**Who needs it and why**
- Hospital wards send nurses down corridors with medicines, samples and small packs. On isolation wards every trip is also a contact.
- We want a self-driving indoor delivery robot with one locked compartment: staff load it, choose a ward on it, and it goes there and opens. Hotels take the same body from our catalogue.

**What it must do**
- Carry 10 kg, including a box 200 × 170 mm and 200 mm tall, lying no lower than 500 mm above the floor.
- Open within 3 s; no moving edge may press harder than 20 N.
- Drive at 1 m/s or more, for 7 h on a charge.
- Show its state to people on every side.

**Where it goes**
- 650 mm passages, in which it must turn round.
- Plain steps of 6 mm, bevelled thresholds of 13 mm, lift gaps of 30 mm, ramps of 1 in 12. It must stand on the ramp with its power off.
- Indoors, wiped with disinfectant daily; a drink spilt on top must not reach the electronics.

**Limits**
- At most 550 mm across, 1,100 mm tall and 60 kg.

**Safety and service**
- Touching anything with its base stops it.
- Emergency stop to ISO 13850.
- One nurse can push it aside with its power off.
- The battery is changed with the robot standing.

**Must fit**
- Our charging dock: two sprung contacts 99 and 121 mm above the floor, infrared beacon at 158 mm, 29.2 V, 6 A.

**Making and price**
- 1,500 a year, both versions together.
- A middle-priced product: cost matters, but less than a robot that stays in service.
- We build service robots on a small bench line with hand tools. Moulds with moving side cores are slow and dear for us, so ask for very few.

The designer's answer:

**Turning round in 650 mm**

The passage settles the plan. A robot that turns about its own middle needs no more than its own circle, so I make it round, 500 mm across, with two driven wheels on the centre line. The alternative is a driven axle near the tail. With the axle 170 mm back, the nose sweeps a radius of 170 + 250 = 420 mm, and an 840 mm circle doesn't fit.

Loaded, it weighs about 60 kg, or 590 N. A ramp of 1 in 12 asks 49 N, and rolling perhaps 12 N more. Hub motors of 5.5 N m on 165 mm tyres give 2 × 5.5 / 0.0825 = 133 N without gears or chains. At 139 rpm they run 1.2 m/s. Their power-off brakes, 4 N m each, hold 97 N.

**Steps, with the tyres still pressing**

Three castors carry the body: one behind, two ahead. If the drive wheels were rigid too, a step under a castor would lift them off the floor. So each hub motor is clamped in an aluminium slider that runs on two 10 mm ground rods, with a 3 N/mm spring on each rod. Fitted, a spring is 18 mm shorter than free and gives 54 N. Four of them, and the wheels' own weight of about 75 N, put 290 N on the tyres. A 13 mm threshold under both wheels adds 12 N/mm × 13 = 156 N. That makes 446 N and leaves 45 N of the empty robot's estimated 491 N on three castors. All stay down only if its mass centres between 12 mm ahead of the axle and 17 mm behind.

The wheel stands 46 mm outside its rods. With both wheels at full stroke each tyre carries 235 N, so its slider's bushes see 10.8 N m. Over 35 mm and two rods that is 154 N a bush, about 1 MPa; turning and one-sided bumps add to that.

Soft wheels beside a narrow triangle of castors would let the body lean. An 8 mm anti-roll bar ties the sliders: they rise freely together but resist apart.

A fixed nose wheel runs 2 mm off the floor, 57 mm ahead of where the front castors touch. It meets a step first, and it is already across when those castors reach a 30 mm lift gap.

The base plate is 6 mm steel, bent into a well between two shelves. The castors need the shelf's underside at 84 mm; the rods need a seat at 40 mm to have 130 mm of length. A flat plate can't give both.

**A door that takes no floor**

A hinged leaf swings into the passage and into the nurse. A leaf that drops needs nearly 300 mm of free height under the sill, where the buttons sit. I let a curved leaf turn 90° about the robot's own upright axis, inside the shell. It hangs from a steel carrier above the bay, and its lower edge runs in an acetal track.

A worm gear motor drives it through a toothed belt, 30 to 90 teeth. A friction hub slips at 2 N m, which is 10 N at the 200 mm radius of the leaf. The top edge is exposed much nearer the axis, to 110 mm, and a hub set to 2.8 N m would press with 25 N there. At its slip the motor gives 0.67 N m of its 1.8, and the belt pulls 47 N. At 48° a second a stroke takes 1.9 s. A sprung solenoid bolt locks the carrier, and a key switch draws it if the computers are down.

**Seeing, and being touched**

A scanner on the roof sees all round, but its plane passes over low trolleys and small children. I put it on the deck, with its beam at 290 mm, behind a slit that leaves about 250° of view. A depth camera under the console looks down ahead, and two sonar pairs cover glass.

The skirt is the bumper. It floats on eight rubber mounts of 7 N/mm and works four switches. At 0.2 m/s the loaded robot holds 1.2 J. Driving ahead, the door side's open forks slide on their mounts, so only the other four push back: ½ × 28 × 8² = 0.9 J in 8 mm. The motors, braking at 133 N over the last 5 mm, take another 0.7 J. At 1.2 m/s it holds 43 J, which no skirt of this size absorbs. So the robot slows to 0.2 m/s beside anything it sees. An opal light ring in the skirt's rim shows its state all round.

**Skeleton and skin**

Laser-cut plates on posts and sawn profile carry the load. The deck is 5 mm steel, since mass is welcome that low. The three plates above are 6 mm aluminium, thick enough to tap, so few loose nuts are needed.

The skin is ABS, with PC-ABS for door, door frame, console and fascia. Vacuum forming would have cheaper tools, but no lugs, bosses or sockets. At 1,500 a year I choose moulding and split the skin so that each piece leaves its mould in one straight pull. Only the door needs a slide. Open holes in the console have acoustic membranes beneath, and its two shallow dishes drain toward the door side.

Power, brake release and key sit behind a small magnetic hatch in the front. Bare buttons would be easier to find, but they are hard to wipe and easy to catch with a sleeve. The stop alone stands bare, since behind the hatch no red head would be in sight. Its head is 30 mm wide on a yellow ground of 40 mm, on the console to the right of the door, and a ring seals it against spills.

**Power, wires and the way in**

A 25.6 V, 20 Ah pack lies over the tail castor. At 65 W on average, 90% of 512 Wh lasts 7.1 h. The stop's two contacts cut the drive contactor, the door's bridge and the brake supply without asking the controller.

The brake release has a small battery of its own, 25.6 V and 0.6 Ah, on the slit's roof. Fed from the main pack through the stop's contacts, it would fail with the pack flat or out, or with the stop latched. The power board charges it, and while the release is held the drive stays cut.

Power runs along the base. One trunk climbs through 32 mm grommets behind the bay, clear of the door. The hub leads hang in a free bow, because the wheels move 15 mm each way.

Assembly goes upward: sliders on their rods, base units, deck with computer and scanner, then slit and bay deck. Top plate, door, drive, console and bay liner are built on the bench and lowered in as one module. Flanks, front, battery and skirt follow. For service the door side skirt comes off by two screws and bares breaker, fuses and battery. The front comes off as one piece.

**Against the brief**

- Payload and box: met. 98 N midway over 230 mm stress the 6 mm bay deck to some 8 MPa of 190. The opening is 222 mm high from the sill to the bay's lamp, the tray's flat floor about 220 × 190 mm, 560 mm up.
- Locked bay: met, the bolt stands 3.5 mm into the carrier's path. Ward choice: the touch screen is drawn, its software isn't shown.
- Door: time met by calculation, 0.2 s for the bolt and 1.9 s for the leaf. Force not shown: 10 N on the upright edge, and 2 / 0.11 = 18 N where the top edge is exposed to within 110 mm of the axis. A tenth more makes 20 N, and the leaf's momentum adds to that, so the hub must be set below 2 N m, and its slip and the edges' force must be measured on the bench.
- Speed: met, 1.2 m/s. Running time: missed at the rated draws if it never pauses. Computer, screen, scanner, router, ring and fan take 52.5 W, brakes and contactor 18 W, rolling at 1 m/s 12 W: 83 W, or 5.6 h. The 7 h allow 65.8 W, and the new sensors and the ballast add to the draw, so the pack must grow past 25 Ah and the draw must be measured with them.
- State shown all round: met.
- Size: met, 500 mm across and 983 mm tall; it turns in 650 mm. Mass: about 50 kg, to be weighed.
- Ramp: met. 97 N of brake against 49 N, and wet tyres still grip with about 87 N.
- 6 mm step: met dry. The tail castor carries about 148 N and needs 107 N of push; dry tyres give 174 N. Missed from standstill on a wet floor, where it needs a run. Softer tyres, which wear faster, must raise the wet grip to about 130 N, for the gap too: the drive wheels themselves need 290 × 30.9 / 76.5 = 117 N at the edge, and rolling 12 N more. Whether a tyre gives that is to be tested.
- 13 mm bevel: not shown. Crossed squarely, the castors stay down only within the balance above, so the robot must be weighed and ballasted to suit; the climb, and a crossing at an angle, are to be tested. 30 mm gap, crossed squarely: the tail needs about 80 N, and rolling 12 N more; met dry. Missed from standstill on a wet floor, where the tyres grip with 87 N.
- Touch stop: missed for a touch lighter than about 30 N, which doesn't work a switch; softer mounts must cure that, with a slower crawl, but steps and the dock's sprung contacts must not work the switches then. The rest is to be tested: from 0.2 m/s the sum above leaves little to spare. At full speed it rests on the sensors, so a dearer, safety-rated scanner must cut the drive and the brake supply by itself. Such scanners are about 100 mm square, not 60, so the slit must be rebuilt round one.
- ISO 13850: met for the device, a latching red head bare on yellow, in sight on the console, whose contacts are opened by force. How reliably the circuit behind it cuts the drive is to be assessed.
- Pushed by hand: met but awkward, with about 12 N on the level, also without charge and with the stop latched. One hand has to hold the release, 450 mm above the floor. It needs current: both brakes draw 0.6 A, so its own battery lasts 0.6 / 0.6 = 1 h.
- Battery change standing: met, after six screws the pack draws out level. Dock: met, contacts at 99 and 121 mm, receiver at 158 mm; the pack's eight cells take 29.2 V, and 6 A is 0.3 C.
- Disinfectant and spills: to be tested.
- Moving side cores: met, one, for the door. Hand tools: met, with a hand press and, for nine inserts, a hot iron.
- Price: not costed. Some twenty moulds are a heavy load for this volume, so tools and parts must be quoted before release.

Three more weak spots are mine. Only the depth camera can see a stair edge, so stairs must stay off the map. A second sensor must watch the floor a stopping distance ahead and cut both the drive and the brake supply, or the robot rolls on. Nothing looks back, so it leaves its dock slowly. And I estimate that 52 N at the console tips the empty, braked robot past its nose wheel; that needs a test. Ballast low in the base must raise that force, within the 60 kg; how much is to be worked out, since steps get harder and the tyres may then need more than 130 N.

The model that follows doesn't have these changes yet, and all of them hold up release: ballast, scanner, floor sensor, mounts, tyres, battery, hub setting.

design.py (build123d, millimetres) builds the pieces and their assembly, and ends with product, the parts list, where each made piece names the folder of its shop programs. Its other words: bodies: what moves as one, the first standing still; joins: how the copies of a body hold; joints: a tree, each at 0 in the pose drawn; after: joints that move first; loose: taken away before the rest moves; stops: copies that meet at the end of a range; couples: gears, screws, belts and cables; rolls: how it runs on the floor; springs: their two ends; cables: drawn only; order: each copy with the way it comes from, and how far; show: about six seconds of the product at work; along: threaded on before the wire is fixed; in_place: wound, tied or threaded where it sits; carries: the load of its use; yearly: how many are made in a year; spec: the ratings, loads, sizes and flows of such a product; drives: what moves each axis; tools: tool points with their payload. Part 1 of 4:

FILE: design.py
"""Hospital delivery robot: two sprung hub wheels, three castors, one bay behind a door that turns about the upright axis.

The door faces -y and the sensors +y. A bearing is an angle about z from the middle of the door toward +x.
Shells and plates are built round the robot's own axis, at their height above the floor."""
import math
from functools import cache

from build123d import *


# ---------------------------------------------------------------- skirt and light ring
BASE_R = 250
SHELL = 3.5  # wall of the white shells
WALL = 3  # wall of the other large mouldings
SEAM = 0.6  # gap between two shells
COVE = 1.2  # radius in the inside corners of mouldings
SHUT_OFF = 3  # degrees by which an edge leans where the halves of its mould shut on each other
SKIRT_FOOT = (227, 26)  # radius, height
SKIRT_HEEL = ((235.5, 33), (241, 48))
SKIRT_MOUTH_R = 231  # its lower lip stays clear of the wheels
GATE_PAD_W, GATE_PAD_T, GATE_PAD_Z = 16, 1.8, 28  # a flat under that lip takes the mould's gate
SKIRT_BELLY = (247, 95)
CREASE_Z = 150
SKIRT_TOP = (248.5, 211.5)
TAB_Z, TAB_L = (152, 180), 18  # the jog in the skirt's side seams
TAB_SCREW_Y, TAB_SCREW_Z = -TAB_L / 2, sum(TAB_Z) / 2  # one screw in each tab holds the door side half
TAB_DRAFT, TAB_PAD_H, TAB_PAD_T, TAB_SINK_D = 0.015, 14, 3, 7
RING_Z0, RING_Z1 = SKIRT_TOP[1] + 0.1, 236.5  # the ring stands in the skirt's rim and floats with it
RING_R0, RING_R1, RING_WALL = 246.5, 243.5, 2.4
RING_LAP = 12  # its spigot
CONTACT_Z = (99, 121)  # the two charging contacts, on the sensor side
CONTACT_W, CONTACT_H, CONTACT_T = 28, 14, 1.2
CONTACT_SEAT_Y, CONTACT_FACE_Y, CONTACT_SCREW_X, CONTACT_PILOT_L = 235, 250, 22, 9
BEACON_Z, BEACON_D = 158, 12  # window of the dock receiver
DRAIN_Z = 79
MOUNT_D, MOUNT_H, MOUNT_STUD, MOUNT_SOCKET = 15, 20, 6, 6  # the skirt is the bumper: it floats on eight rubber mounts, 7 N/mm each, and trips a switch at 30 to 60 N
FORK_L, FORK_SLOT, FORK_DROP = 20, 8.8, 0.4  # the door side half slides on to its mounts by open forks
COLLAR_D, COLLAR_L, COLLAR_FLANGE, COLLAR_FLANGE_T = 8, 4, 13, 1  # which run on collars
BUMPER_TRAVEL, BUMPER_RIBS_X = 8, (-195, -70, 70, 195)  # enough to stop from 0.2 m/s, the speed beside an obstacle; then its ribs meet the base plate, before a wall meets the jacket
BUMPERS, BUMPER_R, BUMPER_TIP_R, BUMPER_T, BUMPER_HOLES = (-39, 39, -143, 143), 206, 243.4, 17.5, 25.4  # its switches

# ---------------------------------------------------------------- white jacket
JACKET_Z = 238
WAIST_R, WAIST_Z = 214.5, 520
LEAN = 0.4  # degrees by which the jacket narrows above the waist
FLARE_R = 1650
SILL_Z = 628  # the level seam
SIDE_SEAM = 78  # bearing of the upright seams
SLIT_Z0, SLIT_Z1, SLIT_Y = 275, 306, -3  # the lidar's slit, on the sensor side
SLIT_HEADROOM = 1.5  # between the slit's back wall and its roof
SLIT_APEX = (42, 140)  # the slit's back wall runs from here to the flank
VENTS_X, VENT_W, VENT_Z = (70, 100, 130, 160), 20, 309  # air inlets in that wall, behind the flanks' lip
LAND = 1.2  # what a bevel leaves of an edge
SHIELD = [(141.5, 650), (140, 628), (130, 560), (111, 497), (84, 446), (46, 417), (0, 407)]  # x, z
SHIELD_BEVEL = [(145, 650), (144, 628), (137, 560), (121, 489), (94, 416), (58, 371), (0, 351)]
COVER = [(125, 650), (124, 628), (117, 560), (102, 497), (78, 449), (42, 422), (0, 413)]
HATCH_LINE = [(90, 448), (72, 461), (45, 470), (0, 471)]
DOORWAY = [(131, 628), (137, 715), (141, 800), (147, 900)]
WING_EDGE = [(41, 605, 4), (41.6, 628, 4), (43.3, 715, 4), (44.6, 800, 4), (46.6, 838, 4), (51, 861, 4), (59, 874, 4), (70, 881, 4), (84, 890, 4)]  # bearing, z, bevel
NECKLINE = [(72, 882, 4), (84, 890, 4), (97, 899, 4), (109, 905, 5), (119, 891, 7), (133, 846, 9), (143, 790, 10), (153, 754, 10), (166, 738, 10), (180, 734, 10), (194, 738, 10)]  # round the fascia
WING_PULL, FLANK_PULL, PANEL_BEARING = 60, 129, 94
PANEL_W, PANEL_Z0, PANEL_Z1, PANEL_END, PANEL_T = 102, 350, 835, 110, 2.4
SCOOP, SCOOP_DEPTH = [((51, 470), (56, 470)), ((43, 400), (57, 398)), ((27, 367), (45, 340)), ((0, 350), (0, 318))], 1  # the bevel round the panel's lower end: x, z of both its edges
BED_Z = 595  # the shield cover's bed ends below the door's track
SPRUE_Z, SPRUE_HOLE = 580, 6  # where the frame's sprue is drilled out, under the cover
LAP_Z = (580, 865)  # the door frame backs belly and wings as far as the upright seams
TONGUE_Y, TONGUE_Z = (-45, -32), (650, 850)  # and hooks behind the flanks
HATCH_SEAM = 1
POCKET_Z, POCKET_Y, POCKET_WALL, POCKET_SCREW_X = 450, -181.5, 2.5, 58  # the button pocket
BUTTON_X, BUTTON_HOLE = 29, 16.2
KEY_Z, KEY_D, KEY_TURN = 424, 12, 45  # the key switch that unlocks the bay
MAGNET_X, MAGNET_Y, MAGNET_Z = 30, -200, 426

# ---------------------------------------------------------------- console and door
CONSOLE_FOOT, CONSOLE_HEAD = (208.3, 855), (202, 985)
TOP_Z, TOP_SLOPE, CROWN_R, CROWN_H = 945, 10.8, 2600, 8
CONSOLE_DEPTH = 58  # from the rim down to its lower edge
RIM_ROUND = 6
NOTCH_Y, EAR, NOTCH_MOUTH = -110, (93, -76), (176, -190)
PLINTH_Z, PLINTH_SLOPE, PLINTH_W, PLINTH_Y0, PLINTH_Y1 = 967, 4.3, 216, 26, 186
PLINTH_FLANK, PLINTH_ROUND = 38, 7
DISH_Y, DISH_SLOPE, DISH_R, DISH_TIP = 2, 7.3, 198, 20  # from this line the dome sinks to a dish on each side of the plinth, which drains to the front
DISH_CAMBER, DISH_ARCH = 2.6, 2100  # both flat floors fall outward, from an arch between them
SCREEN_Y, WINDOW_W, WINDOW_H = 96, 172, 110
MIC_Y, MIC_R, MIC_HOLE = -47, 38, 2
PINHOLE, PINHOLE_D, DIMPLE = (107, -18), 2, 1  # it is blind, like the outer holes of the patches
ESTOP_AT, ESTOP_STROKE = (158, -22), 4  # the emergency stop, on the side away from the open door
SPEAKER, SPEAKER_Z, SPEAKER_D = (150, 56), 946, 45
SPEAKER_VENT_D, MIC_VENT_D, VENT_T = 40, 7, 0.3  # membranes under every open hole of the console pass sound and keep liquids out
PATCH = [(128, 18), (174, 16), (162, 72), (128, 114)]  # perforated over the loudspeakers
PATCH_PITCH, PATCH_HOLE = 6.5, 2.2
DOOR_FOOT, DOOR_SHOULDER, DOOR_ROUND, DOOR_CROWN = (203, 620), (200.4, 898), 38, (90, 914)
DOOR_HALF, DOOR_TRAVEL, DOOR_GAP = 51, 90, 2.5
DOOR_SCREW_R, DOOR_SCREWS = 98, (-30, 0, 30)

# ---------------------------------------------------------------- sensor fascia
FASCIA_ROWS = [(209.2, 700), (208, 845), (204.2, 940)]
FASCIA = [(198, 925), (190, 890), (161, 840), (132, 780), (98, 744), (54, 729), (0, 725)]
RECESS_SIDE = [(215, 926), (174, 893), (168, 850), (215, 797)]  # y, z
RECESS_FRONT = [(94, 930), (66, 795)]  # half widths
RECESS_RIM = 5
VISOR_W, VISOR_Z = 140, 895.5  # the seam round the slot
SLOT_W, SLOT_H, SLOT_Z = 116, 9, 901
SONAR_X, SONAR_Y, SONAR_Z, SONAR_PITCH, SONAR_D, SONAR_RING = 33, 192, 787, 28, 16, 19
NICK_X, NICK_W, NICK_FROM, NICK_DEPTH = 55, 12, 12, 1.2  # two notches in the lip over the slot

# ---------------------------------------------------------------- wheels and suspension
WHEEL_D, WHEEL_W, TRACK = 165, 45, 364
AXLE_Z = WHEEL_D / 2
AXLE_D, AXLE_FLATS, AXLE_SLOT = 16, 14, 16.1
STROKE = 15  # each way
TOWER_X, ROD_Y, ROD_D = 136, 37, 10
ROD_SEAT, SPIGOT_D, SPIGOT_L, ROD_THREAD_L = 8, 7.98, 4.5, 13  # both ends of a rod stand in reamed holes, H7 f7
SLIDER_W, SLIDER_L, SLIDER_Z0, SLIDER_Z1 = 30, 100, 60, 110
CAP_L, CAP_T, CAP_SCREW_Y = 44, 10, 15.5
BUSH_D, BUSH_L = 12, 15
ROD_FIT, BUSH_PLAY = 9.98, 0.06  # the rods are f7, as wrapped bushes ask
BLOCK_W, BLOCK_Z0, BLOCK_Z1, BLOCK_SCREW_Y = 25, 170, 190, 18
SPRING_WIRE, SPRING_D, SPRING_COILS, SPRING_FREE = 2.2, 22, 10, 78  # 3 N/mm, 54 N as fitted: the wheels carry 290 N, and 470 N at the end of the stroke, which leaves the castors down
BAR_D, BAR_BEND, BAR_ARM, BAR_END, BAR_Z = 8, 16, 90, 18, 100  # the anti-roll bar, 15 N/mm between the sliders: they rise freely together, but the body doesn't lean
BAR_X = TOWER_X - SLIDER_W / 2 - 1 - BAR_BEND
BAR_TIP_X = BAR_X + BAR_BEND + BAR_END
BAR_BUSH_D, BAR_BUSH_L, BAR_BUSH_FLANGE, BAR_BUSH_FLANGE_T = 10, 10, 15, 1  # plastic bushes, which bear drawn wire (h9) and the tilt of its ends
BAR_BLOCK_X, BAR_BLOCK_W, BAR_BLOCK_L, BAR_BLOCK_NOSE = 72, 20, 32, 7  # the bar turns in two slotted blocks, and slides 1.3 as its arms swing
BAR_SLOT_W, BAR_SLOT_L, BAR_LEAD_IN, BAR_BLOCK_HOLES = BAR_D + 0.1, 13, 0.8, [(-5, 4), (5, 4)]
SLEEVE_D, SLEEVE_BORE, SLEEVE_L = 14, 9.8, BLOCK_Z0 - SLIDER_Z1 - STROKE  # pushed on the rods: they guide the springs and end the stroke
RING_D, RING_BORE, RING_T = 20, 9.7, 5  # rubber rings under the sliders
CASTORS = [(0, -164), (-72, 157), (72, 157)]  # one behind, and two that lead
CASTOR_D, CASTOR_W, CASTOR_TRAIL, CASTOR_HOLES = 63, 25, 24, 48
NOSE_Y, NOSE_LIFT = 190, 2  # a fixed wheel ahead of them, just off the floor: it takes the first half of a step, bridges gaps, and ends a nod at 2 degrees

# ---------------------------------------------------------------- frame
BASE_T, BASE_BEND, FLOOR_Z, SHELF_Z = 6, 8, 40, 90  # the base plate: a well between two shelves
RISER_Y, WELL_X, SHELF_R = 73.5, 156, 228
COVER_Y, COVER_T, COVER_LIP = (-82, 65), 3, (14, 8)  # the battery's cover ties the two spring blocks; the pack slides in under its lip
TIER_T = 6  # slit roof, bay deck and top plate: aluminium, thick enough to tap
DECK_T, DECK_Z, DECK_R = 5, 238, 231
POST_D = 16
DECK_POSTS = [(-143, -108), (143, -108), (-138, 108), (0, 108), (138, 108)]
BATTERY_POSTS = [(-97, -185), (97, -185)]  # square: they also guide the pack and take its screws
UPRIGHT_W, UPRIGHT_L = 20, 307
LOW_UPRIGHTS = [(x, y) for x in (-115, 115) for y in (-88, 36)]
HIGH_UPRIGHTS = [(x, y) for x in (-156, 156) for y in (-60, 60)]
BAY_DECK_Z, BAY_DECK_R = DECK_Z + UPRIGHT_L + TIER_T, 203
TOP_PLATE_Z, TOP_PLATE_R = BAY_DECK_Z + UPRIGHT_L + TIER_T, 190
ROOF_POST_L, ROOF_R = 85, 220
ROOF_Z = DECK_Z + ROOF_POST_L + TIER_T
UNDER_DECK, UNDER_ROOF, UNDER_BAY, UNDER_TOP = DECK_Z - DECK_T, ROOF_Z - TIER_T, BAY_DECK_Z - TIER_T, TOP_PLATE_Z - TIER_T
ROOF_POSTS = [(-172, 31), (-30, 126), (30, 126), (172, 31)]
LUG_T, LUG_W = 3.5, 20
PILOT = 2.3  # hole for a 2.9 tapping screw
INSERT_D, INSERT_L = {3: 4, 4: 5.6, 6: 8}, 9.5  # holes for heat-set inserts, whose knurls are 4.6, 6.3 and 8.7 across; the length of the M6
SKIRT_LUG_Z = SHELF_Z - BASE_T - MOUNT_H
SKIRT_LUGS = {-1: [(-178, -120), (-80, -200), (80, -200), (178, -120)], 1: [(-178, 120), (-150, 150), (150, 150), (178, 120)]}
BELLY_LOW_LUGS = [(-150, -135), (-55, -198), (55, -198), (150, -135)]
ACCESS_D = 10  # holes in the base plate, for a driver to reach their screws
FRONT_BRACKET_W, FRONT_BRACKET_T, FRONT_FEET = 134, 3, [(-45, -160), (45, -160)]  # it hangs under the bay deck and holds the button pocket
FLANK_LOW_LUGS = [(188, 55), (70, 183)]  # on the slit's roof
FLANK_HIGH_LUGS = [(174, 82), (122, 146), (52, 182)]  # under the bay deck; all are reached with the front off
FASCIA_LUGS = [(-48, 148), (48, 148)]
TRAY_WELLS = [(-175, 105), (-80, 180), (80, 180), (175, 105)]
CONSOLE_POSTS = [(-102, 156, 95), (102, 156, 95), (128, -48, 60)]  # x, y, length; their screws are reached from the bay
LIGHT_WALL_R, LIGHT_WALL, LIGHT_TOP, LIGHT_END_Y = 231.5, 2.4, UNDER_DECK - 1.5, 7

# ---------------------------------------------------------------- bay and door drive
BAY_W, BAY_BACK, BAY_R, BAY_FEET = 286, 88, 195, 4.5
MOUTH_W, BAY_RIBS_Y = 274, -35
BAY_SPRUE, BAY_SPRUE_ROOM = (0, BAY_RIBS_Y), 12  # the stub of the liner's sprue stands in a hole of the bay deck
SILL_W, SILL_R, SILL_T = 244, 198, 2.5  # the liner's sill laps the track's inner wall
SERVICE_W, SERVICE_Z, SERVICE_LAP = 210, 650, 11  # the opening in the bay's back wall
SERVICE_SCREWS = [(-90, 70), (90, 70)]
GUARD_R, GUARD_H, GUARD_FOOT, GUARD_FOOT_T = 172, 31, 16, 2.5
GUARD_SCREWS = [(-119, -94), (0, -100), (119, -94)]
GUARD_SPRUE, GUARD_SPRUE_ROOM = (20, -98), 8  # its stub stands in a hole of the top plate, which the guard's foot covers
BAY_EARS = [(x, y) for x in (-153, 153) for y in (-25, 25)]
SPILL_W, SPILL_L, SPILL_H, SPILL_T, SPILL_Y = 236, 206, 14, 1.75, -28
TRACK_POST_L, TRACK_H, TRACK_ENDS = 65, 9, (-143, 60)
TRACK_PLAY = 1.7  # each side of the door: 0.9 for the chain of holes from track to door, 0.4 for each moulding
TRACK_Z, TRACK_R = BAY_DECK_Z + TRACK_POST_L, DOOR_FOOT[0] + TRACK_PLAY + 2.2
CLOSE_HOLE = 6.2  # drilled in a jig, for the high uprights
TRACK_EAR_R, TRACK_EARS = 187, (-122, -82, -54, 54)
HOUSING_D, HOUSING_H, HOUSING_FLANGE, HOUSING_PCD = 36, 28, 58, 47
HOUSING_HOLE, HOUSING_PILOT, HOUSING_PILOT_L = 32, 31.8, 3
BEARING_BORE, BEARING_SPLIT, BEARING_D, BEARING_W = 10, 15.2, 26, 8  # 6000-2RS
BEARING_SEAT, JOURNAL_D = 25.99, 10.01  # M7, m6
BEARING_Z = (4, 20)  # above the top plate
SHAFT_FLANGE, SHAFT_PILOT, SHAFT_PCD, SHAFT_FLAT = 36, 14, 26, 9
CARRIER_Z, CARRIER_T, CARRIER_R, CARRIER_HALF = 902, 4, 108, 36
CARRIER_HUB_R, ARM_W = 30, 25  # its arm lies along +x, between the bolt and a stop
BOLT_W, BOLT_T, BOLT_STROKE, LOCK_FOOT = 12, 10, 5, 3
LOCK = (105, -ARM_W / 2 - 0.5 - BOLT_T / 2)
LOCK_SCREWS = [(LOCK[0] + x, LOCK[1]) for x in (-16, 16)]
PULLEY_Z, PULLEY_L, PULLEY_HUB_L, PULLEY_FACE = 905, 20.2, 7.5, 10.3
TEETH_Z, TEETH_L, SLIP_SLEEVE = PULLEY_Z + PULLEY_HUB_L, PULLEY_L - PULLEY_HUB_L, 20
BELT_PITCH, BELT_W, BELT_TEETH, SMALL_TEETH, LARGE_TEETH = 3, 9, 135, 30, 90  # HTD 3M
BELT_RUN = BELT_PITCH * (BELT_TEETH - (SMALL_TEETH + LARGE_TEETH) / 2)
BELT_CENTRES = (BELT_RUN + math.sqrt(BELT_RUN**2 - 2 * (BELT_PITCH * (LARGE_TEETH - SMALL_TEETH) / math.pi) ** 2)) / 4
MOTOR_X = 16  # off the middle, so that the open door clears the motor's end
MOTOR_Y = round(math.sqrt(BELT_CENTRES**2 - MOTOR_X**2), 2)
GEARBOX, GEARBOX_X, CAN_D, CAN_L, TAG_L, TAG_Y = (58, 40, 33), -11, 31.5, 52, 8, 10.4  # the gear motor, about its shaft
CAN_END = GEARBOX_X - GEARBOX[0] / 2 - CAN_L
GEARBOX_HOLES = [(GEARBOX_X + x, y) for x in (-24, 24) for y in (-15, 15)]
MOTOR_SHAFT_D, MOTOR_SHAFT_FLAT, MOTOR_SHAFT_L, MOTOR_HUB_D = 8, 7, 25, 20
MOTOR_BRACKET_T, MOTOR_BRACKET_W, MOTOR_BRACKET_X = 4, 62, MOTOR_X + GEARBOX_X
MOTOR_Z = TEETH_Z - 2.5 - MOTOR_BRACKET_T  # the motor's pulley has its teeth toward the gearbox
MOTOR_SCREWS = [(MOTOR_X + x, MOTOR_Y + y) for x, y in GEARBOX_HOLES]
MOTOR_FEET = [(MOTOR_BRACKET_X + x, 57) for x in (-14, 14)]
STOP_R, STOP_POST_L, BUFFER_D = 72, 30, 15
LIMITS = [(96, ARM_W / 2 - 2.5, 180), (-36, 21.5, -121)]  # x, y, turn. The arm half covers the first 1.5 degrees from home, when the door's edge is behind the jamb
LIMIT_FOOT, LIMIT_HOLES = 5, [(-4.5, -16), (4.5, -16)]

# ---------------------------------------------------------------- electrics
BATTERY, BATTERY_Y = (176, 151, 98), -135.5  # it lies on the shelf over the tail castor, and draws out to the door side
BATTERY_FACE_Y, BATTERY_SEAT_Y = BATTERY_Y - BATTERY[1] / 2, BATTERY_POSTS[0][1] - POST_D / 2
BATTERY_EAR_T, BATTERY_SCREW_Z = 2, (28, 72)  # heights above the shelf
BATTERY_PLUGS = {"main": (42, 50, 26, 26), "charge": (-42, 55, 22, 16), "data": (-42, 38, 16, 9)}  # on its outer face: x, height, width, depth
BATTERY_PLUG_H, BREAKER_Z, BREAKER_STROKE = 13, 50, 4
PAD, PAD_Y = (160, 16, 3), -71  # foam, squeezed by a third
FOAM_T = 1.5  # the screen's gasket, squeezed by a third
DRIVER_Y, DRIVER_SCREWS = 165, [(x, y) for x in (-70, 70) for y in (138, 192)]
DRIVER_GAP = 4  # for air, and over the castors' screws
CONTACTOR, FUSE_HOLDER, EAR_X = (-111, -121), (111, -121), 29  # both lie along y, beside the pack
LIDAR_Y, LIDAR_W, LIDAR_SCREW_X = 180, 60, 22
COMPUTER_Y, COMPUTER_HOLES = -112, 100  # VESA 100
BOARD_Y, BOARD_W, BOARD_L, BOARD_T, BOARD_POST_L = 20, 140, 90, 1.6, 10
BOARD_HOLES = [(x, y) for x in (-65, 65) for y in (-40, 40)]
BOARD_PLUGS = {  # x, y on the board
    "supply": (49, -37), "coil": (35, -37), "ring 1": (22, -37), "key": (11, -37), "release": (0, -37), "bumper 1": (-13, -37), "bumper 2": (-36, -37), "power": (-48, -37),
    "fan": (-63, -25), "computer": (-63, -9), "link": (-63, 8), "ring 2": (-63, 24),
    "dock": (-52, 37), "router": (-38, 37), "lidar": (-24, 37), "battery": (-24, 28), "lock": (-11.5, 37), "screen": (1, 37), "brake": (12.5, 37), "lamp": (24, 37), "door": (37, 37), "bus": (51, 37), "stop": (36, 28), "brake battery": (48, 28),
    "limit 1": (63, 25), "limit 2": (63, 12), "sonar 1": (63, -3), "sonar 2": (63, -19),
}
FAN, FAN_W, FAN_T, FAN_HOLES = (-108, -16), 60, 15, 50  # it blows down, on to the battery's cover
STRIP_Z, STRIP_SOCKET_R = RING_Z0 + 12, LIGHT_WALL_R - 4
ROUTER_Y, ROUTER_SCREW_X = 160, 46
BRAKE_PACK, BRAKE_PACK_AT, BRAKE_PACK_EAR_X = (62, 60, 34), (118, 115), 36  # the brake release's own battery, on the slit's roof
BRAKE_PACK_SCREWS = [(BRAKE_PACK_AT[0] - BRAKE_PACK_EAR_X, BRAKE_PACK_AT[1]), (BRAKE_PACK_AT[0] + BRAKE_PACK_EAR_X, BRAKE_PACK_AT[1])]
LAMP_Y, LAMP_SCREW_X = -36, 112
LAMP_LEAD, LAMP_HOLE = (76, LAMP_Y + 20), 12
SCREEN_W, SCREEN_H, SCREEN_T, GASKET_T, BRACKET_T, SCREEN_PILOT_L = 184, 122, 10, 1, 2, 11.6
SCREEN_SCREWS = [(x, y) for x in (-99, 99) for y in (-36, 36)]
CAMERA_GAP, CAMERA_T, CAMERA_SCREW_X = 4.5, 18, 22
CAMERA_FEET = [(-18, 135), (18, 135)]
GROMMET_HOLE = 32
DECK_WAYS = [(-88, 78), (88, 78), (150, -30)]
TRUNK, TRUNK_D = (72, 114), 23
CLIP_X, CLIP_Y, CLIP_POST_L, CLIP_REACH, CLIP_T = 98.5, 100, 60, 11, 1.2  # P-clips on the hub motors' leads
HUB_LEAD_D = 6


# ================================================================ helpers
LOW = (Align.CENTER, Align.CENTER, Align.MIN)
HIGH = (Align.CENTER, Align.CENTER, Align.MAX)


def tan(degrees):
    return math.tan(math.radians(degrees))


def polar(bearing, r, z=0):
    return Vector(r * math.sin(math.radians(bearing)), -r * math.cos(math.radians(bearing)), z)


def level(z):
    return Plane.XY.offset(z)


def upright(y):
    """The plane at y in which a sketch has x and z; its normal points to -y."""
    return Plane.XZ.offset(-y)


def both(half):
    """A row of points that ends on the centre line, with its mirror image."""
    return [*half, *((-x, z) for x, z in half[-2::-1])]


def sector(start, end, z0, z1, r=400):
    with BuildPart() as wedge:
        with BuildSketch(Plane((0, 0, 0), x_dir=polar(start, 1), z_dir=polar(start - 90, 1))):
            Polygon((0, z0), (r, z0), (r, z1), (0, z1), align=None)
        revolve(axis=Axis.Z, revolution_arc=end - start)
    return wedge.part


def slab(z0, z1):
    return Solid.make_box(800, 800, z1 - z0, Plane((-400, -400, z0)))


def turned(profile):
    """A solid about z from a row of (radius, z)."""
    with BuildPart() as body:
        with BuildSketch(Plane.XZ):
            Polygon(*profile, align=None)
        revolve(axis=Axis.Z)
    return body.part


def corners_at(sketch, *places):
    return [sketch.vertices().sort_by_distance(place)[0] for place in places]


def edges_at(part, z):
    """The edges that lie level at z."""
    return part.edges().filter_by(lambda e: all(abs((e @ t).Z - z) < 0.01 for t in (0, 0.5, 1)))


def shield_outline(half, grow, y):
    """A U-shaped face across y, from half of its edge."""
    edge = Edge.make_spline([(x, y, z) for x, z in both(half)])
    if grow:
        edge = Edge.make_spline([edge @ (k / 12) + (edge % (k / 12)).cross(Vector(0, 1, 0)) * grow for k in range(13)])
    return Face(Wire([edge, Edge.make_line(edge @ 1, edge @ 0)]))


def shield_prism(half, grow=0):
    return Solid.extrude(shield_outline(half, grow, -100), (0, -200, 0))


def trimmed(solid, face):
    """The larger part of a solid that a face cuts in two."""
    return max(solid.solid().split(face, keep=Keep.ALL), key=lambda s: s.volume)


def curve(points):
    steps = [0]
    for a, b in zip(points, points[1:]):
        steps.append(steps[-1] + (b - a).length)
    return steps


def band(inner, outer, inward, outward):
    """The ruled face of a bevel from one row of points to another, run on by so many millimetres of radius both ways."""
    rails = [[], []]
    for a, b in zip(inner, outer):
        rise = math.hypot(b.X, b.Y) - math.hypot(a.X, a.Y)
        rails[0].append(a - (b - a) * (inward / rise))
        rails[1].append(b + (b - a) * (outward / rise))
    return Face.make_surface_from_curves(*(Edge.make_spline(rail, parameters=curve(inner)) for rail in rails))


def lug(x, y, z, pull, hangs=False, nose=8):
    """A tab with two gussets, to be drilled at x, y. It bears on a plate (or under it) by two narrow rails, and runs out along the bearing of its mould."""
    frame = Plane((x, y, z), x_dir=polar(pull, 1), z_dir=(0, 0, -1 if hangs else 1))
    slope = tan(0.55)

    def section(u):
        half, top, under, rib = LUG_W / 2 + u * slope * 2, LUG_T + u * slope, 0.9 - u * slope, 0.7 + u * slope
        high = top + 0.4 + (u + nose) * 0.3
        side = [(2.3, under), (2.3, 0), (4.3, 0), (4.3, under), (half, under), (half, top), (8 + rib, top), (8 + rib, high), (8 - rib, high), (8 - rib, top)]
        return Face(Wire.make_polygon([frame.from_local_coords((u, v, w)) for v, w in [*side, *((-v, w) for v, w in side[::-1])]]))

    with BuildPart() as tab:
        loft([section(-nose), section(80)], ruled=True)
    return tab.part


def fork(x, y, z):
    """A hanging lug of the door side, slotted from its tip, with a lead-in."""
    half = [(FORK_SLOT / 2, -COLLAR_D / 2 - 0.2), (FORK_SLOT / 2 + 0.25, FORK_L - 4), (FORK_SLOT / 2 + 1.5, FORK_L + 1)]
    with BuildPart() as tab:
        add(lug(x, y, z, 0, hangs=True, nose=FORK_L))
        with BuildSketch(Plane((x, y, z))):
            Polygon(*half, *((-u, v) for u, v in half[::-1]), align=None)
        extrude(amount=2 * LUG_T, both=True, mode=Mode.SUBTRACT)
    return tab.part


# ================================================================ outer bodies
def jacket_radius(z):
    below = max(WAIST_Z - z, 0)
    return WAIST_R + (WAIST_Z - z) * tan(LEAN) + FLARE_R - math.sqrt(FLARE_R**2 - below**2)


def core_radius(z):
    return WAIST_R + (WAIST_Z - z) * tan(LEAN) - SHELL - 0.1


@cache
def jacket(inset=0):
    """The waisted white body, or that body less a wall."""
    waist, top = (WAIST_R - inset, WAIST_Z), 1000
    with BuildPart() as body:
        with BuildSketch(Plane.XZ):
            with BuildLine():
                flare = JernArc(waist, (tan(LEAN), -1), FLARE_R + inset, 14)
                Polyline(flare @ 1, (0, (flare @ 1).Y), (0, top), (waist[0] - (top - WAIST_Z) * tan(LEAN), top), waist)
            make_face()
        revolve(axis=Axis.Z)
    return body.part.rotate(Axis.Z, 90)


@cache
def core(inset=0):
    """The black inner body that the jacket wraps."""
    return turned([(0, 160), (core_radius(160) - inset, 160), (core_radius(1010) - inset, 1010), (0, 1010)]).rotate(Axis.Z, 90)


@cache
def skirt(inset=0):
    (foot_r, foot_z), (top_r, top_z) = SKIRT_FOOT, SKIRT_TOP
    heel = [(r - inset * k, z + inset * (1 - k * k) ** 0.5) for (r, z), k in zip(SKIRT_HEEL, (0.88, 0.98))]
    with BuildPart() as body:
        with BuildSketch(Plane.XZ):
            with BuildLine():
                foot, crease, top = (foot_r - 1.4 * inset, foot_z), (BASE_R - inset, CREASE_Z), (top_r - inset, top_z)
                ThreePointArc(foot, *heel)
                ThreePointArc(heel[1], (SKIRT_BELLY[0] - inset, SKIRT_BELLY[1]), crease)
                past = 40 if inset else 0
                Polyline(crease, top, *([(top[0], top_z + past)] if past else []), (0, top_z + past), (0, foot_z - past), *([(foot[0], foot_z - past)] if past else []), foot)
            make_face()
        revolve(axis=Axis.Z)
    return body.part


def skirt_radius(z):
    """Above the crease."""
    return BASE_R + (SKIRT_TOP[0] - BASE_R) * (z - CREASE_Z) / (SKIRT_TOP[1] - CREASE_Z)


def tab_draft(y):
    """What the draft has taken off each face of the tab at y."""
    return TAB_DRAFT * (9 - y)


def tab_edges(y, grow):
    """The heights of the jog's two edges at y; they lean toward its tip."""
    half = (TAB_Z[1] - TAB_Z[0]) / 2 + grow + (y - TAB_SCREW_Y) * tan(SHUT_OFF)
    return TAB_SCREW_Z - half, TAB_SCREW_Z + half


def seam_section(side, y, low, high, outer, inner):
    """A face across y at a side seam, between two heights and two depths under the skin."""
    return Face(Wire.make_polygon([(side * (skirt_radius(z) - depth), y, z) for z, depth in ((low, outer), (high, outer), (high, inner), (low, inner))]))


def skirt_tab(side):
    """The tongue of the sensor side half, at one seam."""
    with BuildPart() as tab:
        loft([seam_section(side, y, *tab_edges(y, -SEAM / 2), tab_draft(y), SHELL - tab_draft(y)) for y in (2, -TAB_L)], ruled=True)
    return tab.part


def tab_pad(side):
    """The pad of the door side half on which the tongue lies; it runs out into the wall."""
    low, high = TAB_SCREW_Z - TAB_PAD_H / 2, TAB_SCREW_Z + TAB_PAD_H / 2
    with BuildPart() as pad:
        loft([seam_section(side, y, low - tab_draft(y), high + tab_draft(y), SHELL - tab_draft(y), SHELL + TAB_PAD_T - 0.5 + tab_draft(y)) for y in (-2, -55)], ruled=True)
        add(skirt(SHELL / 2), mode=Mode.INTERSECT)
    return pad.part


def tab_plane(side, depth=0):
    """The tongue's outer face at its screw."""
    return Plane((side * (skirt_radius(TAB_SCREW_Z) - tab_draft(TAB_SCREW_Y) - depth), TAB_SCREW_Y, TAB_SCREW_Z), x_dir=(0, 1, 0), z_dir=(side, 0, 0))


def skirt_notches():
    """The room for both tongues in the door side half."""
    with BuildPart() as notches:
        with BuildSketch(Plane.YZ):
            mouth, end = ([(y, z) for z in tab_edges(y, SEAM / 2)] for y in (1, -TAB_L - SEAM))
            Polygon(*mouth, *end[::-1], align=None)
        extrude(amount=300, both=True)
    return notches.part


def skirt_half(side):
    stop_r = SHELF_R + BUMPER_TRAVEL
    with BuildPart() as half:
        add(skirt())
        with Locations((0, side * SKIRT_MOUTH_R, GATE_PAD_Z)):
            Box(GATE_PAD_W, 2 * GATE_PAD_T, SHELL, align=LOW)
        add(skirt(SHELL), mode=Mode.SUBTRACT)
        Cylinder(SKIRT_MOUTH_R, CREASE_Z, align=LOW, mode=Mode.SUBTRACT)
        split(bisect_by=Plane((0, side * SEAM / 2, 0), z_dir=(0, side, 0)))
        for x, y in SKIRT_LUGS[side]:
            add((lug(x, y, SKIRT_LUG_Z, 180, hangs=True) if side > 0 else fork(x, y, SKIRT_LUG_Z - FORK_DROP)) & skirt(SHELL / 2))
        with BuildPart(mode=Mode.PRIVATE) as ribs:
            for x in BUMPER_RIBS_X:
                with BuildSketch(upright(side * (math.sqrt(stop_r**2 - x * x) - 3))):
                    with Locations((x, SHELF_Z - BASE_T / 2)):
                        Rectangle(1.5, 16)
                extrude(amount=-side * 30, taper=-0.6)
            Cylinder(stop_r, CREASE_Z, align=LOW, mode=Mode.SUBTRACT)
            add(skirt(SHELL / 2), mode=Mode.INTERSECT)
        add(ribs.part)
    return half.part


@cache
def door_side_moulding():
    with BuildPart() as half:
        add(skirt_half(-1))
        add(skirt_notches(), mode=Mode.SUBTRACT)
        add([tab_pad(-1), tab_pad(1)])
    return half.part


@cache
def make_door_side_skirt():
    with BuildPart() as half:
        add(door_side_moulding())
        with Locations(tab_plane(-1), tab_plane(1)):  # drilled for inserts
            Hole(INSERT_D[3] / 2, 2 * (SHELL + TAB_PAD_T))
    return half.part


def beacon_hole():
    return Solid.make_cone(BEACON_D / 2 + 0.2, BEACON_D / 2, 19, Plane((0, CONTACT_SEAT_Y, BEACON_Z), z_dir=(0, 1, 0)))


@cache
def sensor_side_moulding():
    with BuildPart() as half:
        add(skirt_half(1))
        add([skirt_tab(-1), skirt_tab(1)])
        screws = [(x, z) for x in (-CONTACT_SCREW_X, CONTACT_SCREW_X) for z in CONTACT_Z]
        with BuildPart(mode=Mode.PRIVATE) as bosses:
            with BuildSketch(upright(CONTACT_SEAT_Y)):
                with Locations(*screws):
                    Circle(3)
                with Locations((0, BEACON_Z)):
                    Circle(BEACON_D / 2 + 2)
            extrude(amount=-17, taper=-1)
            add(skirt(SHELL / 2), mode=Mode.INTERSECT)
        add(bosses.part)
        with BuildSketch(upright(CONTACT_SEAT_Y)):
            with Locations(*screws):
                Circle(PILOT / 2)
        extrude(amount=-CONTACT_PILOT_L, taper=0.7, mode=Mode.SUBTRACT)
        add(beacon_hole(), mode=Mode.SUBTRACT)
        with BuildSketch(upright(CONTACT_SEAT_Y)):
            with Locations(*((0, z) for z in CONTACT_Z)):
                RectangleRounded(CONTACT_W + 1.4, CONTACT_H + 1.4, 0.6)
            with Locations((0, DRAIN_Z)):
                SlotOverall(10, 5)
        extrude(amount=-20, mode=Mode.SUBTRACT)
    return half.part


@cache
def make_sensor_side_skirt():
    with BuildPart() as half:
        add(sensor_side_moulding())
        with Locations(*((x, y, SKIRT_LUG_Z) for x, y in SKIRT_LUGS[1])):
            Hole(2.25, LUG_T + 1)
        with Locations(tab_plane(-1, -0.5), tab_plane(1, -0.5)):
            CounterSinkHole(1.7, TAB_SINK_D / 2 + 0.5, 2 * SHELL, counter_sink_angle=90)
    return half.part


def ring_bore(z):
    """The light ring's inner radius."""
    foot, top = SKIRT_TOP[0] - SHELL - 2, RING_R1 - RING_WALL
    return top + (foot - top) * (RING_Z1 - z) / (RING_Z1 - RING_Z0 + RING_LAP)


@cache
def make_light_arc():
    foot, spigot = RING_Z0 - RING_LAP, SKIRT_TOP[0] - SHELL - 0.05
    with BuildPart() as arc:
        with BuildSketch(Plane.XZ):
            with BuildLine():
                ThreePointArc((RING_R0, RING_Z0), (RING_R0 - 1.1, (RING_Z0 + RING_Z1) / 2), (RING_R1, RING_Z1))
                Polyline((RING_R1, RING_Z1), (ring_bore(RING_Z1), RING_Z1), (ring_bore(foot), foot), (spigot - 0.15, foot), (spigot, RING_Z0), (RING_R0, RING_Z0))
            make_face()
        revolve(axis=Axis.Z, revolution_arc=180)
        split(bisect_by=Plane((0, SEAM / 2, 0), z_dir=(0, 1, 0)))
    return arc.part


def slit_plan(inset=0):
    """All that lies before the back wall of the lidar's slit."""
    (x, y), reach = SLIT_APEX, 300
    slope = (y - SLIT_Y - 1) / (jacket_radius(SLIT_Z0) - x)
    drop = inset * math.hypot(1, slope)
    half = [(0, y + inset), (x + (drop - inset) / slope, y + inset), (reach, y + drop - (reach - x) * slope), (reach, reach)]
    return Face(Wire.make_polygon([*half[1:], *((-u, v) for u, v in half[:0:-1])]))


@cache
def slit_sill(inset=0):
    foot, knee = jacket_radius(JACKET_Z) - inset, jacket_radius(SLIT_Z0) - inset
    with BuildPart() as body:
        with BuildSketch(Plane.XZ) as section:
            Polygon((0, JACKET_Z - 5 * bool(inset)), (foot + bool(inset), JACKET_Z - 5 * bool(inset)), (knee, SLIT_Z0 - inset), (0, SLIT_Z0 - inset), align=None)
            fillet(section.vertices().group_by(Axis.Y)[-1].sort_by(Axis.X)[-1], 14 - inset)
        revolve(axis=Axis.Z)
    return body.part


@cache
def make_slit_tray():
    end_r, top = jacket_radius(UNDER_ROOF) - SHELL - 1.5, UNDER_ROOF - SLIT_HEADROOM
    with BuildPart() as tray:
        add(slit_sill())
        add(slit_sill(WALL), mode=Mode.SUBTRACT)
        with BuildPart(mode=Mode.PRIVATE) as wall:
            extrude(slit_plan(-2 * WALL).moved(Pos(0, 0, SLIT_Z0 - 1)), amount=top - SLIT_Z0 + 1, dir=(0, 0, 1))
            loft([slit_plan(0).moved(Pos(0, 0, SLIT_Z0 - 2)), slit_plan(-0.8).moved(Pos(0, 0, UNDER_ROOF))], ruled=True, mode=Mode.SUBTRACT)
            add(turned([(0, SLIT_Z0 - 2), (end_r + 1.2, SLIT_Z0 - 2), (end_r, UNDER_ROOF), (0, UNDER_ROOF)]), mode=Mode.INTERSECT)
            with BuildSketch(upright(SLIT_APEX[1])):
                with Locations(*((side * x, VENT_Z) for x in VENTS_X for side in (-1, 1))):
                    Trapezoid(VENT_W, UNDER_ROOF - VENT_Z, 93, align=(Align.CENTER, Align.MIN))
            extrude(amount=SLIT_APEX[1], mode=Mode.SUBTRACT)
        add(wall.part)
        loft([slit_plan(-WALL - 0.8).moved(Pos(0, 0, DECK_Z - 1)), slit_plan(0.8 - WALL).moved(Pos(0, 0, UNDER_ROOF))], ruled=True, mode=Mode.INTERSECT)
        split(bisect_by=Plane((0, SLIT_Y + SEAM, DECK_Z), z_dir=(0, 1, -tan(1))))
        fillet(edges_at(tray, SLIT_Z0).filter_by(lambda e: (e % 0).get_angle(e % 1) < 0.1 and e.length > 2 * WALL), COVE)
        with Locations(*((x, y, DECK_Z) for x, y in TRAY_WELLS)):  # screw wells
            Cone(7.5, 8.2, SLIT_Z0 - DECK_Z - 1, align=LOW)
        fillet(edges_at(tray, SLIT_Z0 - WALL).filter_by(lambda e: e.is_closed), COVE)
        with Locations(*((x, y, DECK_Z + LUG_T) for x, y in TRAY_WELLS)):
            Cone(5.2, 5.9, SLIT_Z0 - DECK_Z, align=LOW, mode=Mode.SUBTRACT)
            Cylinder(2.25, 10, mode=Mode.SUBTRACT)
        with BuildSketch(level(SLIT_Z0 - 10)):
            with Locations((0, LIDAR_Y + 7)):
                RectangleRounded(LIDAR_W + 4, LIDAR_W + 18, 2)
        extrude(amount=11, mode=Mode.SUBTRACT)
    return tray.part


def shield_bevel(inset=0):
    on = lambda x, z, r: Vector(x, -math.sqrt((r - inset) ** 2 - x * x), z)
    inner = [on(x, z, core_radius(z) + LAND) for x, z in both(SHIELD)]
    outer = [on(x, z, jacket_radius(z)) for x, z in both(SHIELD_BEVEL)]
    return band(inner, outer, 3, 2)


@cache
def belly_room(inset):
    """What the belly shell's inner face encloses, bevel included."""
    ring = (jacket(inset) - core(0.5 + inset / 2)) & sector(-SIDE_SEAM - 4, SIDE_SEAM + 4, JACKET_Z - 40, SILL_Z + 18)
    return trimmed(ring, shield_bevel(inset))


@cache
def belly_moulding():
    gap = math.degrees(SEAM / 2 / WAIST_R)
    with BuildPart() as shell:
        add(belly_room(0))
        add(sector(gap - SIDE_SEAM, SIDE_SEAM - gap, JACKET_Z, SILL_Z - SEAM / 2), mode=Mode.INTERSECT)
        add(belly_room(SHELL), mode=Mode.SUBTRACT)
        add(core(), mode=Mode.SUBTRACT)
        add(shield_prism(SHIELD), mode=Mode.SUBTRACT)
        for x, y in BELLY_LOW_LUGS:
            add(lug(x, y, JACKET_Z, 0) & jacket(SHELL / 2))
    return shell.part


@cache
def make_belly_shell():
    with BuildPart() as shell:
        add(belly_moulding())
        with Locations(*((x, y, JACKET_Z) for x, y in BELLY_LOW_LUGS)):  # drilled for inserts
            Cylinder(INSERT_D[4] / 2, LUG_T + 1, align=LOW, mode=Mode.SUBTRACT)
    return shell.part


def collared(shell, rows, pull):
    """Cuts a shell's upper edge along rows of (bearing, z, width), and bevels it."""
    inner, outer = [], []
    for k, (bearing, z, width) in enumerate(rows):
        before, after = rows[max(k - 1, 0)], rows[min(k + 1, len(rows) - 1)]
        way = Vector(math.radians(after[0] - before[0]) * WAIST_R, after[1] - before[1]).normalized()
        inner.append(polar(bearing, jacket_radius(z) - SHELL + LAND, z))
        outer.append(polar(bearing + math.degrees(width * way.Y / WAIST_R), jacket_radius(z), z - width * way.X))
    edge = Edge.make_spline(inner, parameters=curve(inner))
    square = Face.extrude(edge.moved(Location(polar(pull, -9))), polar(pull, 18))
    return trimmed(trimmed(shell, band(inner, outer, 2.2, 1)), square)


@cache
def make_right_wing():
    with BuildPart() as wing:
        add(jacket())
        add(jacket(SHELL), mode=Mode.SUBTRACT)
        add(sector(36, SIDE_SEAM - math.degrees(SEAM / 2 / WAIST_R), SILL_Z + SEAM / 2, 900), mode=Mode.INTERSECT)
        add(collared(wing.part, WING_EDGE, WING_PULL), mode=Mode.REPLACE)
    return wing.part


@cache
def make_left_wing():
    with BuildPart() as wing:
        add(mirror(make_right_wing(), Plane.YZ, mode=Mode.PRIVATE))
    return wing.part


def panel_scoop():
    """What the bevel round a flank panel's lower end takes away; built at bearing 0, it runs out at both ends."""
    on = lambda x, z, lift: Vector(x, -math.sqrt((jacket_radius(z) + lift) ** 2 - x * x), z)
    rows = list(zip(*(both(edge) for edge in zip(*SCOOP))))
    with BuildPart() as scoop:
        sections = []
        for k, (inner, outer) in enumerate(rows):
            lift = 1.5 * SCOOP_DEPTH * (k in (0, len(rows) - 1))
            root, rim = on(*inner, lift - SCOOP_DEPTH), on(*outer, lift)
            out = Vector(root.X, root.Y).normalized()
            sections.append(Face(Wire.make_polygon([root, root + (rim - root) * 1.5, root + out * 8, root - (rim - root).normalized() * 8 + out * 3.5])))
        loft(sections)
    return scoop.part


@cache
def flank_moulding():
    gap = math.degrees(SEAM / 2 / WAIST_R)
    with BuildPart() as flank:
        add(jacket())
        add(jacket(SHELL), mode=Mode.SUBTRACT)
        add(sector(SIDE_SEAM + gap, 180 - gap, JACKET_Z, 925), mode=Mode.INTERSECT)
        add(collared(flank.part, NECKLINE, FLANK_PULL), mode=Mode.REPLACE)
        with BuildSketch(Plane.YZ.offset(-10)):  # the lidar's slit
            with Locations((SLIT_Y, SLIT_Z1)):
                RectangleRounded(300, 120, 20, align=(Align.MIN, Align.MAX))
        extrude(amount=300, mode=Mode.SUBTRACT)
        add(panel_scoop().rotate(Axis.Z, PANEL_BEARING), mode=Mode.SUBTRACT)
        for z, places in ((ROOF_Z, FLANK_LOW_LUGS), (UNDER_BAY, FLANK_HIGH_LUGS)):
            for x, y in places:
                add(lug(x, y, z, FLANK_PULL, hangs=z == UNDER_BAY) & jacket(SHELL / 2))
    return flank.part


@cache
def make_right_flank():
    with BuildPart() as flank:
        add(flank_moulding())
        with Locations(*((x, y, ROOF_Z) for x, y in FLANK_LOW_LUGS), *((x, y, UNDER_BAY) for x, y in FLANK_HIGH_LUGS)):
            Cylinder(2.25, 2 * (LUG_T + 1), mode=Mode.SUBTRACT)
    return flank.part


@cache
def make_left_flank():
    with BuildPart() as flank:
        add(mirror(make_right_flank(), Plane.YZ, mode=Mode.PRIVATE))
    return flank.part


@cache
def make_flank_panel():
    """Built at bearing 0; one piece serves both flanks."""
    with BuildPart() as panel:
        with BuildSketch(upright(-180)):
            with Locations((0, (PANEL_Z0 + PANEL_Z1) / 2)):
                Rectangle(PANEL_W, PANEL_Z1 - PANEL_Z0 - 2 * PANEL_END)
            with Locations((0, PANEL_Z0 + PANEL_END), (0, PANEL_Z1 - PANEL_END)):
                Ellipse(PANEL_W / 2, PANEL_END)
        extrude(amount=70)
        add(jacket(-PANEL_T - 0.1), mode=Mode.INTERSECT)
        add(jacket(-0.1), mode=Mode.SUBTRACT)
    return panel.part


def top_plane(drop=0):
    return Plane((0, 0, TOP_Z - drop), x_dir=(1, 0, 0), z_dir=(0, -tan(TOP_SLOPE), 1))


def hatch_outline(lift, y):
    """A face across y: all that lies under the hatch's upper edge."""
    edge = Edge.make_spline([(x, y, z + lift) for x, z in both(HATCH_LINE)])
    corners = [edge @ 1, ((edge @ 1).X, y, 400), ((edge @ 0).X, y, 400), edge @ 0]
    return Face(Wire([edge, *Wire.make_polygon(corners, close=False).edges()]))


def under_hatch_line(lift):
    return Solid.extrude(hatch_outline(lift, -100), (0, -200, 0))


def button_pocket(wall=0):
    """The room in which the hatch rocks, with one degree of draft; or that room and its wall."""
    ends = [(POCKET_Y + wall - depth, HATCH_SEAM + wall + depth * tan(1)) for depth in (0, 40)]
    with BuildPart() as pocket:
        loft([shield_outline(COVER, grow - 0.2, y) for y, grow in ends], ruled=True)
        loft([hatch_outline(grow + 1, y) for y, grow in ends], ruled=True, mode=Mode.INTERSECT)
        fillet(pocket.faces().sort_by(Axis.Y)[-1].edges(), COVE + wall)
    return pocket.part


def magnet_posts(y, d, length, taper):
    """A cone on each magnet's axis, from y toward the pocket's floor."""
    with BuildPart() as posts:
        with BuildSketch(upright(y)):
            with Locations(*pair(MAGNET_X, MAGNET_Z)):
                Circle(d / 2)
        extrude(amount=-length, taper=taper)
    return posts.part

def frame_tongue(side):
    """It slides along y behind the flank's edge."""
    def section(y, less):
        face = lambda z: math.sqrt(core_radius(z) ** 2 - TONGUE_Y[0] ** 2) - 0.2
        low, high = TONGUE_Z[0] + less, TONGUE_Z[1] - less
        return Face(Wire.make_polygon([(side * (face(z) - depth), y, z) for z, depth in ((low, less), (high, less), (high, 2.4 - less), (low, 2.4 - less))]))

    with BuildPart() as tongue:
        loft([section(TONGUE_Y[0], 0), section(TONGUE_Y[1], 0.25)], ruled=True)
    return tongue.part


@cache
def frame_bed(inset=0):
    """The core with the shield cover's bed sunk into it."""
    bed = shield_prism(COVER, inset) & slab(400, BED_Z if inset else SILL_Z + 5)
    return core(inset) - (bed - core(inset + 2.5))


@cache
def frame_moulding():
    seam = SIDE_SEAM - math.degrees(SEAM / 2 / WAIST_R)
    with BuildPart() as frame:
        add(shield_prism(SHIELD, 8))
        add(sector(-seam, seam, *LAP_Z))
        add(frame_bed(), mode=Mode.INTERSECT)
        with BuildPart(mode=Mode.SUBTRACT) as room:
            add(frame_bed(2.8))
            add(button_pocket(POCKET_WALL), mode=Mode.SUBTRACT)
            fillet(new_edges(frame_bed(2.8), button_pocket(POCKET_WALL), combined=room.part).filter_by(lambda e: e.length > 100), COVE)
        add(button_pocket(), mode=Mode.SUBTRACT)
        with BuildSketch(upright(-100)) as doorway:
            with BuildLine():
                jamb = Spline(*DOORWAY)
                Polyline(jamb @ 1, (0, DOORWAY[-1][1]), (0, SILL_Z), jamb @ 0)
            make_face()
            fillet(doorway.vertices().sort_by_distance(DOORWAY[0])[0], 5)
            mirror(about=Plane.YZ)
        extrude(amount=200, mode=Mode.SUBTRACT)
        add(shield_prism(COVER, 0.05) & slab(BED_Z - 1, SILL_Z + 5), mode=Mode.SUBTRACT)
        split(bisect_by=top_plane(CONSOLE_DEPTH + 1), keep=Keep.BOTTOM)
        add([frame_tongue(-1), frame_tongue(1)])
        add(magnet_posts(MAGNET_Y, 9.4, POCKET_Y - MAGNET_Y + 1, -0.7))
        add(magnet_posts(MAGNET_Y, 6.1, 3, 0), mode=Mode.SUBTRACT)
        add(magnet_posts(MAGNET_Y + 4.8, 5.6, 20, -0.7), mode=Mode.SUBTRACT)
        with BuildSketch(upright(POCKET_Y)):
            with Locations(*pair(BUTTON_X, POCKET_Z)):
                Circle(BUTTON_HOLE / 2)
            with Locations((0, KEY_Z)):
                Circle(KEY_D / 2 + 0.1)
            with Locations(*pair(POCKET_SCREW_X, POCKET_Z)):
                Circle(2.25)
        extrude(amount=-5, mode=Mode.SUBTRACT)
    return frame.part


@cache
def make_door_frame():
    with BuildPart() as frame:
        add(frame_moulding())
        with BuildSketch(upright(-200)):
            with Locations((0, SPRUE_Z)):
                Circle(SPRUE_HOLE / 2)
        extrude(amount=15, mode=Mode.SUBTRACT)
    return frame.part


@cache
def make_shield_cover():
    with BuildPart() as cover:
        add(turned([(core_radius(400), 400), (core_radius(SILL_Z), SILL_Z), (205, SILL_Z), (205, SILL_Z - 2.4), (core_radius(SILL_Z - 2.4) - 2.4, SILL_Z - 2.4), (core_radius(400) - 2.4, 400)]))
        add(shield_prism(COVER, -0.4), mode=Mode.INTERSECT)
        add(under_hatch_line(SEAM / 2), mode=Mode.SUBTRACT)
    return cover.part


@cache
def make_hatch():
    with BuildPart() as hatch:
        add(core() - core(2.4))
        add(shield_prism(COVER, -0.4), mode=Mode.INTERSECT)
        add(under_hatch_line(SEAM / 2 - HATCH_SEAM), mode=Mode.INTERSECT)
        with BuildPart(mode=Mode.PRIVATE) as pegs:  # they carry the magnets
            add(magnet_posts(MAGNET_Y, 8.8, -12, -0.8))
            add(core(1.2), mode=Mode.INTERSECT)
            add(magnet_posts(MAGNET_Y, 6.1, -3, 0), mode=Mode.SUBTRACT)
            add(magnet_posts(MAGNET_Y, 5.6, -12, 0.6), mode=Mode.SUBTRACT)
        add(pegs.part)
    return hatch.part


@cache
def door_body(inset=0, lean=0):
    """What the door's outer face sweeps; with lean, it widens by that angle under its shoulder."""
    (foot_r, foot_z), (shoulder_r, shoulder_z), (crown_r, crown_z) = DOOR_FOOT, DOOR_SHOULDER, DOOR_CROWN
    with BuildPart() as body:
        with BuildSketch(Plane.XZ) as section:
            Polygon((0, foot_z), (foot_r - inset, foot_z), (shoulder_r - inset, shoulder_z - inset * 0.88), (crown_r - 10, crown_z + 1.3 - inset), (0, crown_z + 1.3 - inset), align=None)
            fillet(section.vertices().sort_by_distance((shoulder_r, shoulder_z))[0], DOOR_ROUND - inset)
            if lean:
                r, z, _ = section.edges().filter_by(GeomType.CIRCLE)[0].arc_center + Vector(DOOR_ROUND - inset, 0).rotate(Axis.Z, lean)
                Polygon((0, foot_z), (r + (z - foot_z) * tan(lean), foot_z), (r, z), align=None)
        revolve(axis=Axis.Z)
    return body.part


def door_room():
    """What the console leaves free for the door."""
    return door_body(-DOOR_GAP, SHUT_OFF)


@cache
def make_door():
    screws = [polar(bearing, DOOR_SCREW_R, CARRIER_Z) for bearing in DOOR_SCREWS]
    with BuildPart() as door:
        add(door_body())
        add(door_body(WALL), mode=Mode.SUBTRACT)
        with BuildPart(mode=Mode.PRIVATE) as ends:
            loft([Face(Wire.make_polygon([(0, y, z), polar(-DOOR_HALF, 350, z) + (0, y, 0), polar(DOOR_HALF, 350, z) + (0, y, 0)])) for y, z in ((-4.5, 600), (0, 920))], ruled=True)
        add(ends.part, mode=Mode.INTERSECT)
        Cylinder(DOOR_CROWN[0], 1000, align=LOW, mode=Mode.SUBTRACT)
        with Locations(*screws):  # feet that stand on the carrier
            Cone(7.4, 7.6, 9.5, align=LOW)
            with Locations((0, 0, LUG_T)):
                Cone(5.2, 5.4, 11, align=LOW, mode=Mode.SUBTRACT)
            Cylinder(2.25, 10, mode=Mode.SUBTRACT)
    return door.part


def plinth_plane(inset=0):
    return Plane((0, SCREEN_Y, PLINTH_Z + SCREEN_Y * tan(PLINTH_SLOPE)), x_dir=(1, 0, 0), z_dir=(0, -tan(PLINTH_SLOPE), 1)).offset(-inset)


def crown_centre():
    return top_plane().from_local_coords((0, 0, CROWN_H - CROWN_R))


def crown_z(x, y, inset=0):
    centre = crown_centre()
    return centre.Z + math.sqrt((CROWN_R - inset) ** 2 - x * x - (y - centre.Y) ** 2)


def crown_cap(inset):
    """All that lies under the console's shallow dome."""
    edge, weights = 260, (1, -1, 1)
    dome = Face.make_bezier_surface([[(u * edge, v * edge, CROWN_H - inset - (weights[i] + weights[j]) * edge**2 / (2 * CROWN_R)) for j, v in enumerate((-1, 0, 1))] for i, u in enumerate((-1, 0, 1))])
    return Solid.extrude(dome, (0, 0, -260)).moved(top_plane().location)


def arch_plane():
    """Across the floor of the dishes, at the centre of its arch."""
    ridge = Plane((0, DISH_Y, crown_z(0, DISH_Y)), x_dir=(1, 0, 0), z_dir=(0, -1, -tan(DISH_SLOPE)))
    return ridge.shift_origin(ridge.from_local_coords((0, -DISH_ARCH)))


def dish_plane(x, y, inset=0):
    """The flat floor of a dish at x, y; its normal points down."""
    arch = arch_plane()
    up = (arch.y_dir + arch.x_dir * math.copysign(tan(DISH_CAMBER), x)).normalized()
    z = (DISH_ARCH - inset + up.dot(arch.origin - (x, y, 0))) / up.Z
    return Plane((x, y, z), z_dir=-up)


def plinth_top(less):
    with BuildSketch() as top:
        with Locations((0, (PLINTH_Y0 + PLINTH_Y1) / 2 - SCREEN_Y)):
            Rectangle(PLINTH_W - less, PLINTH_Y1 - PLINTH_Y0 - less)
        fillet(top.vertices().group_by(Axis.Y)[-1], 44)
        fillet(top.vertices().group_by(Axis.Y)[0], 12)
    return top.face()


def console_dishes(inset):
    """The hollow round three sides of the plinth, blended into its foot."""
    with BuildPart() as hollow:
        with BuildSketch(plinth_plane(inset)) as plan:
            with Locations((0, -SCREEN_Y)):
                Circle(DISH_R + inset / 2)
            with Locations((0, DISH_Y - 40 - SCREEN_Y)):
                Rectangle(500, 300, align=(Align.CENTER, Align.MIN), mode=Mode.INTERSECT)
            add(plinth_top(inset + 0.2), mode=Mode.SUBTRACT)
            Rectangle(PLINTH_W - inset - 0.2, DISH_R, align=(Align.CENTER, Align.MIN), mode=Mode.SUBTRACT)
            fillet(plan.vertices().group_by(Axis.Y)[-1], DISH_TIP + inset / 2)
        extrude(amount=-24, taper=PLINTH_FLANK)
        split(bisect_by=upright(DISH_Y - 18), keep=Keep.BOTTOM)
        with BuildSketch(arch_plane()):
            with BuildLine():
                arch = CenterArc((0, 0), DISH_ARCH - inset, 90 - DISH_CAMBER, 2 * DISH_CAMBER)
                right, left = arch @ 0 - (arch % 0) * DISH_R, arch @ 1 + (arch % 1) * DISH_R
                Polyline(arch @ 1, left, left - (0, 40), right - (0, 40), right, arch @ 0)
            make_face()
        extrude(amount=DISH_R, both=True, mode=Mode.SUBTRACT)
        walls = hollow.faces().filter_by(lambda f: -0.9 < f.normal_at().Z < -0.3).edges()
        floor = hollow.faces().filter_by(lambda f: f.normal_at().Z < -0.9).edges()
        fillet([e for e in floor if e in walls], PLINTH_ROUND + inset)
    return hollow.part
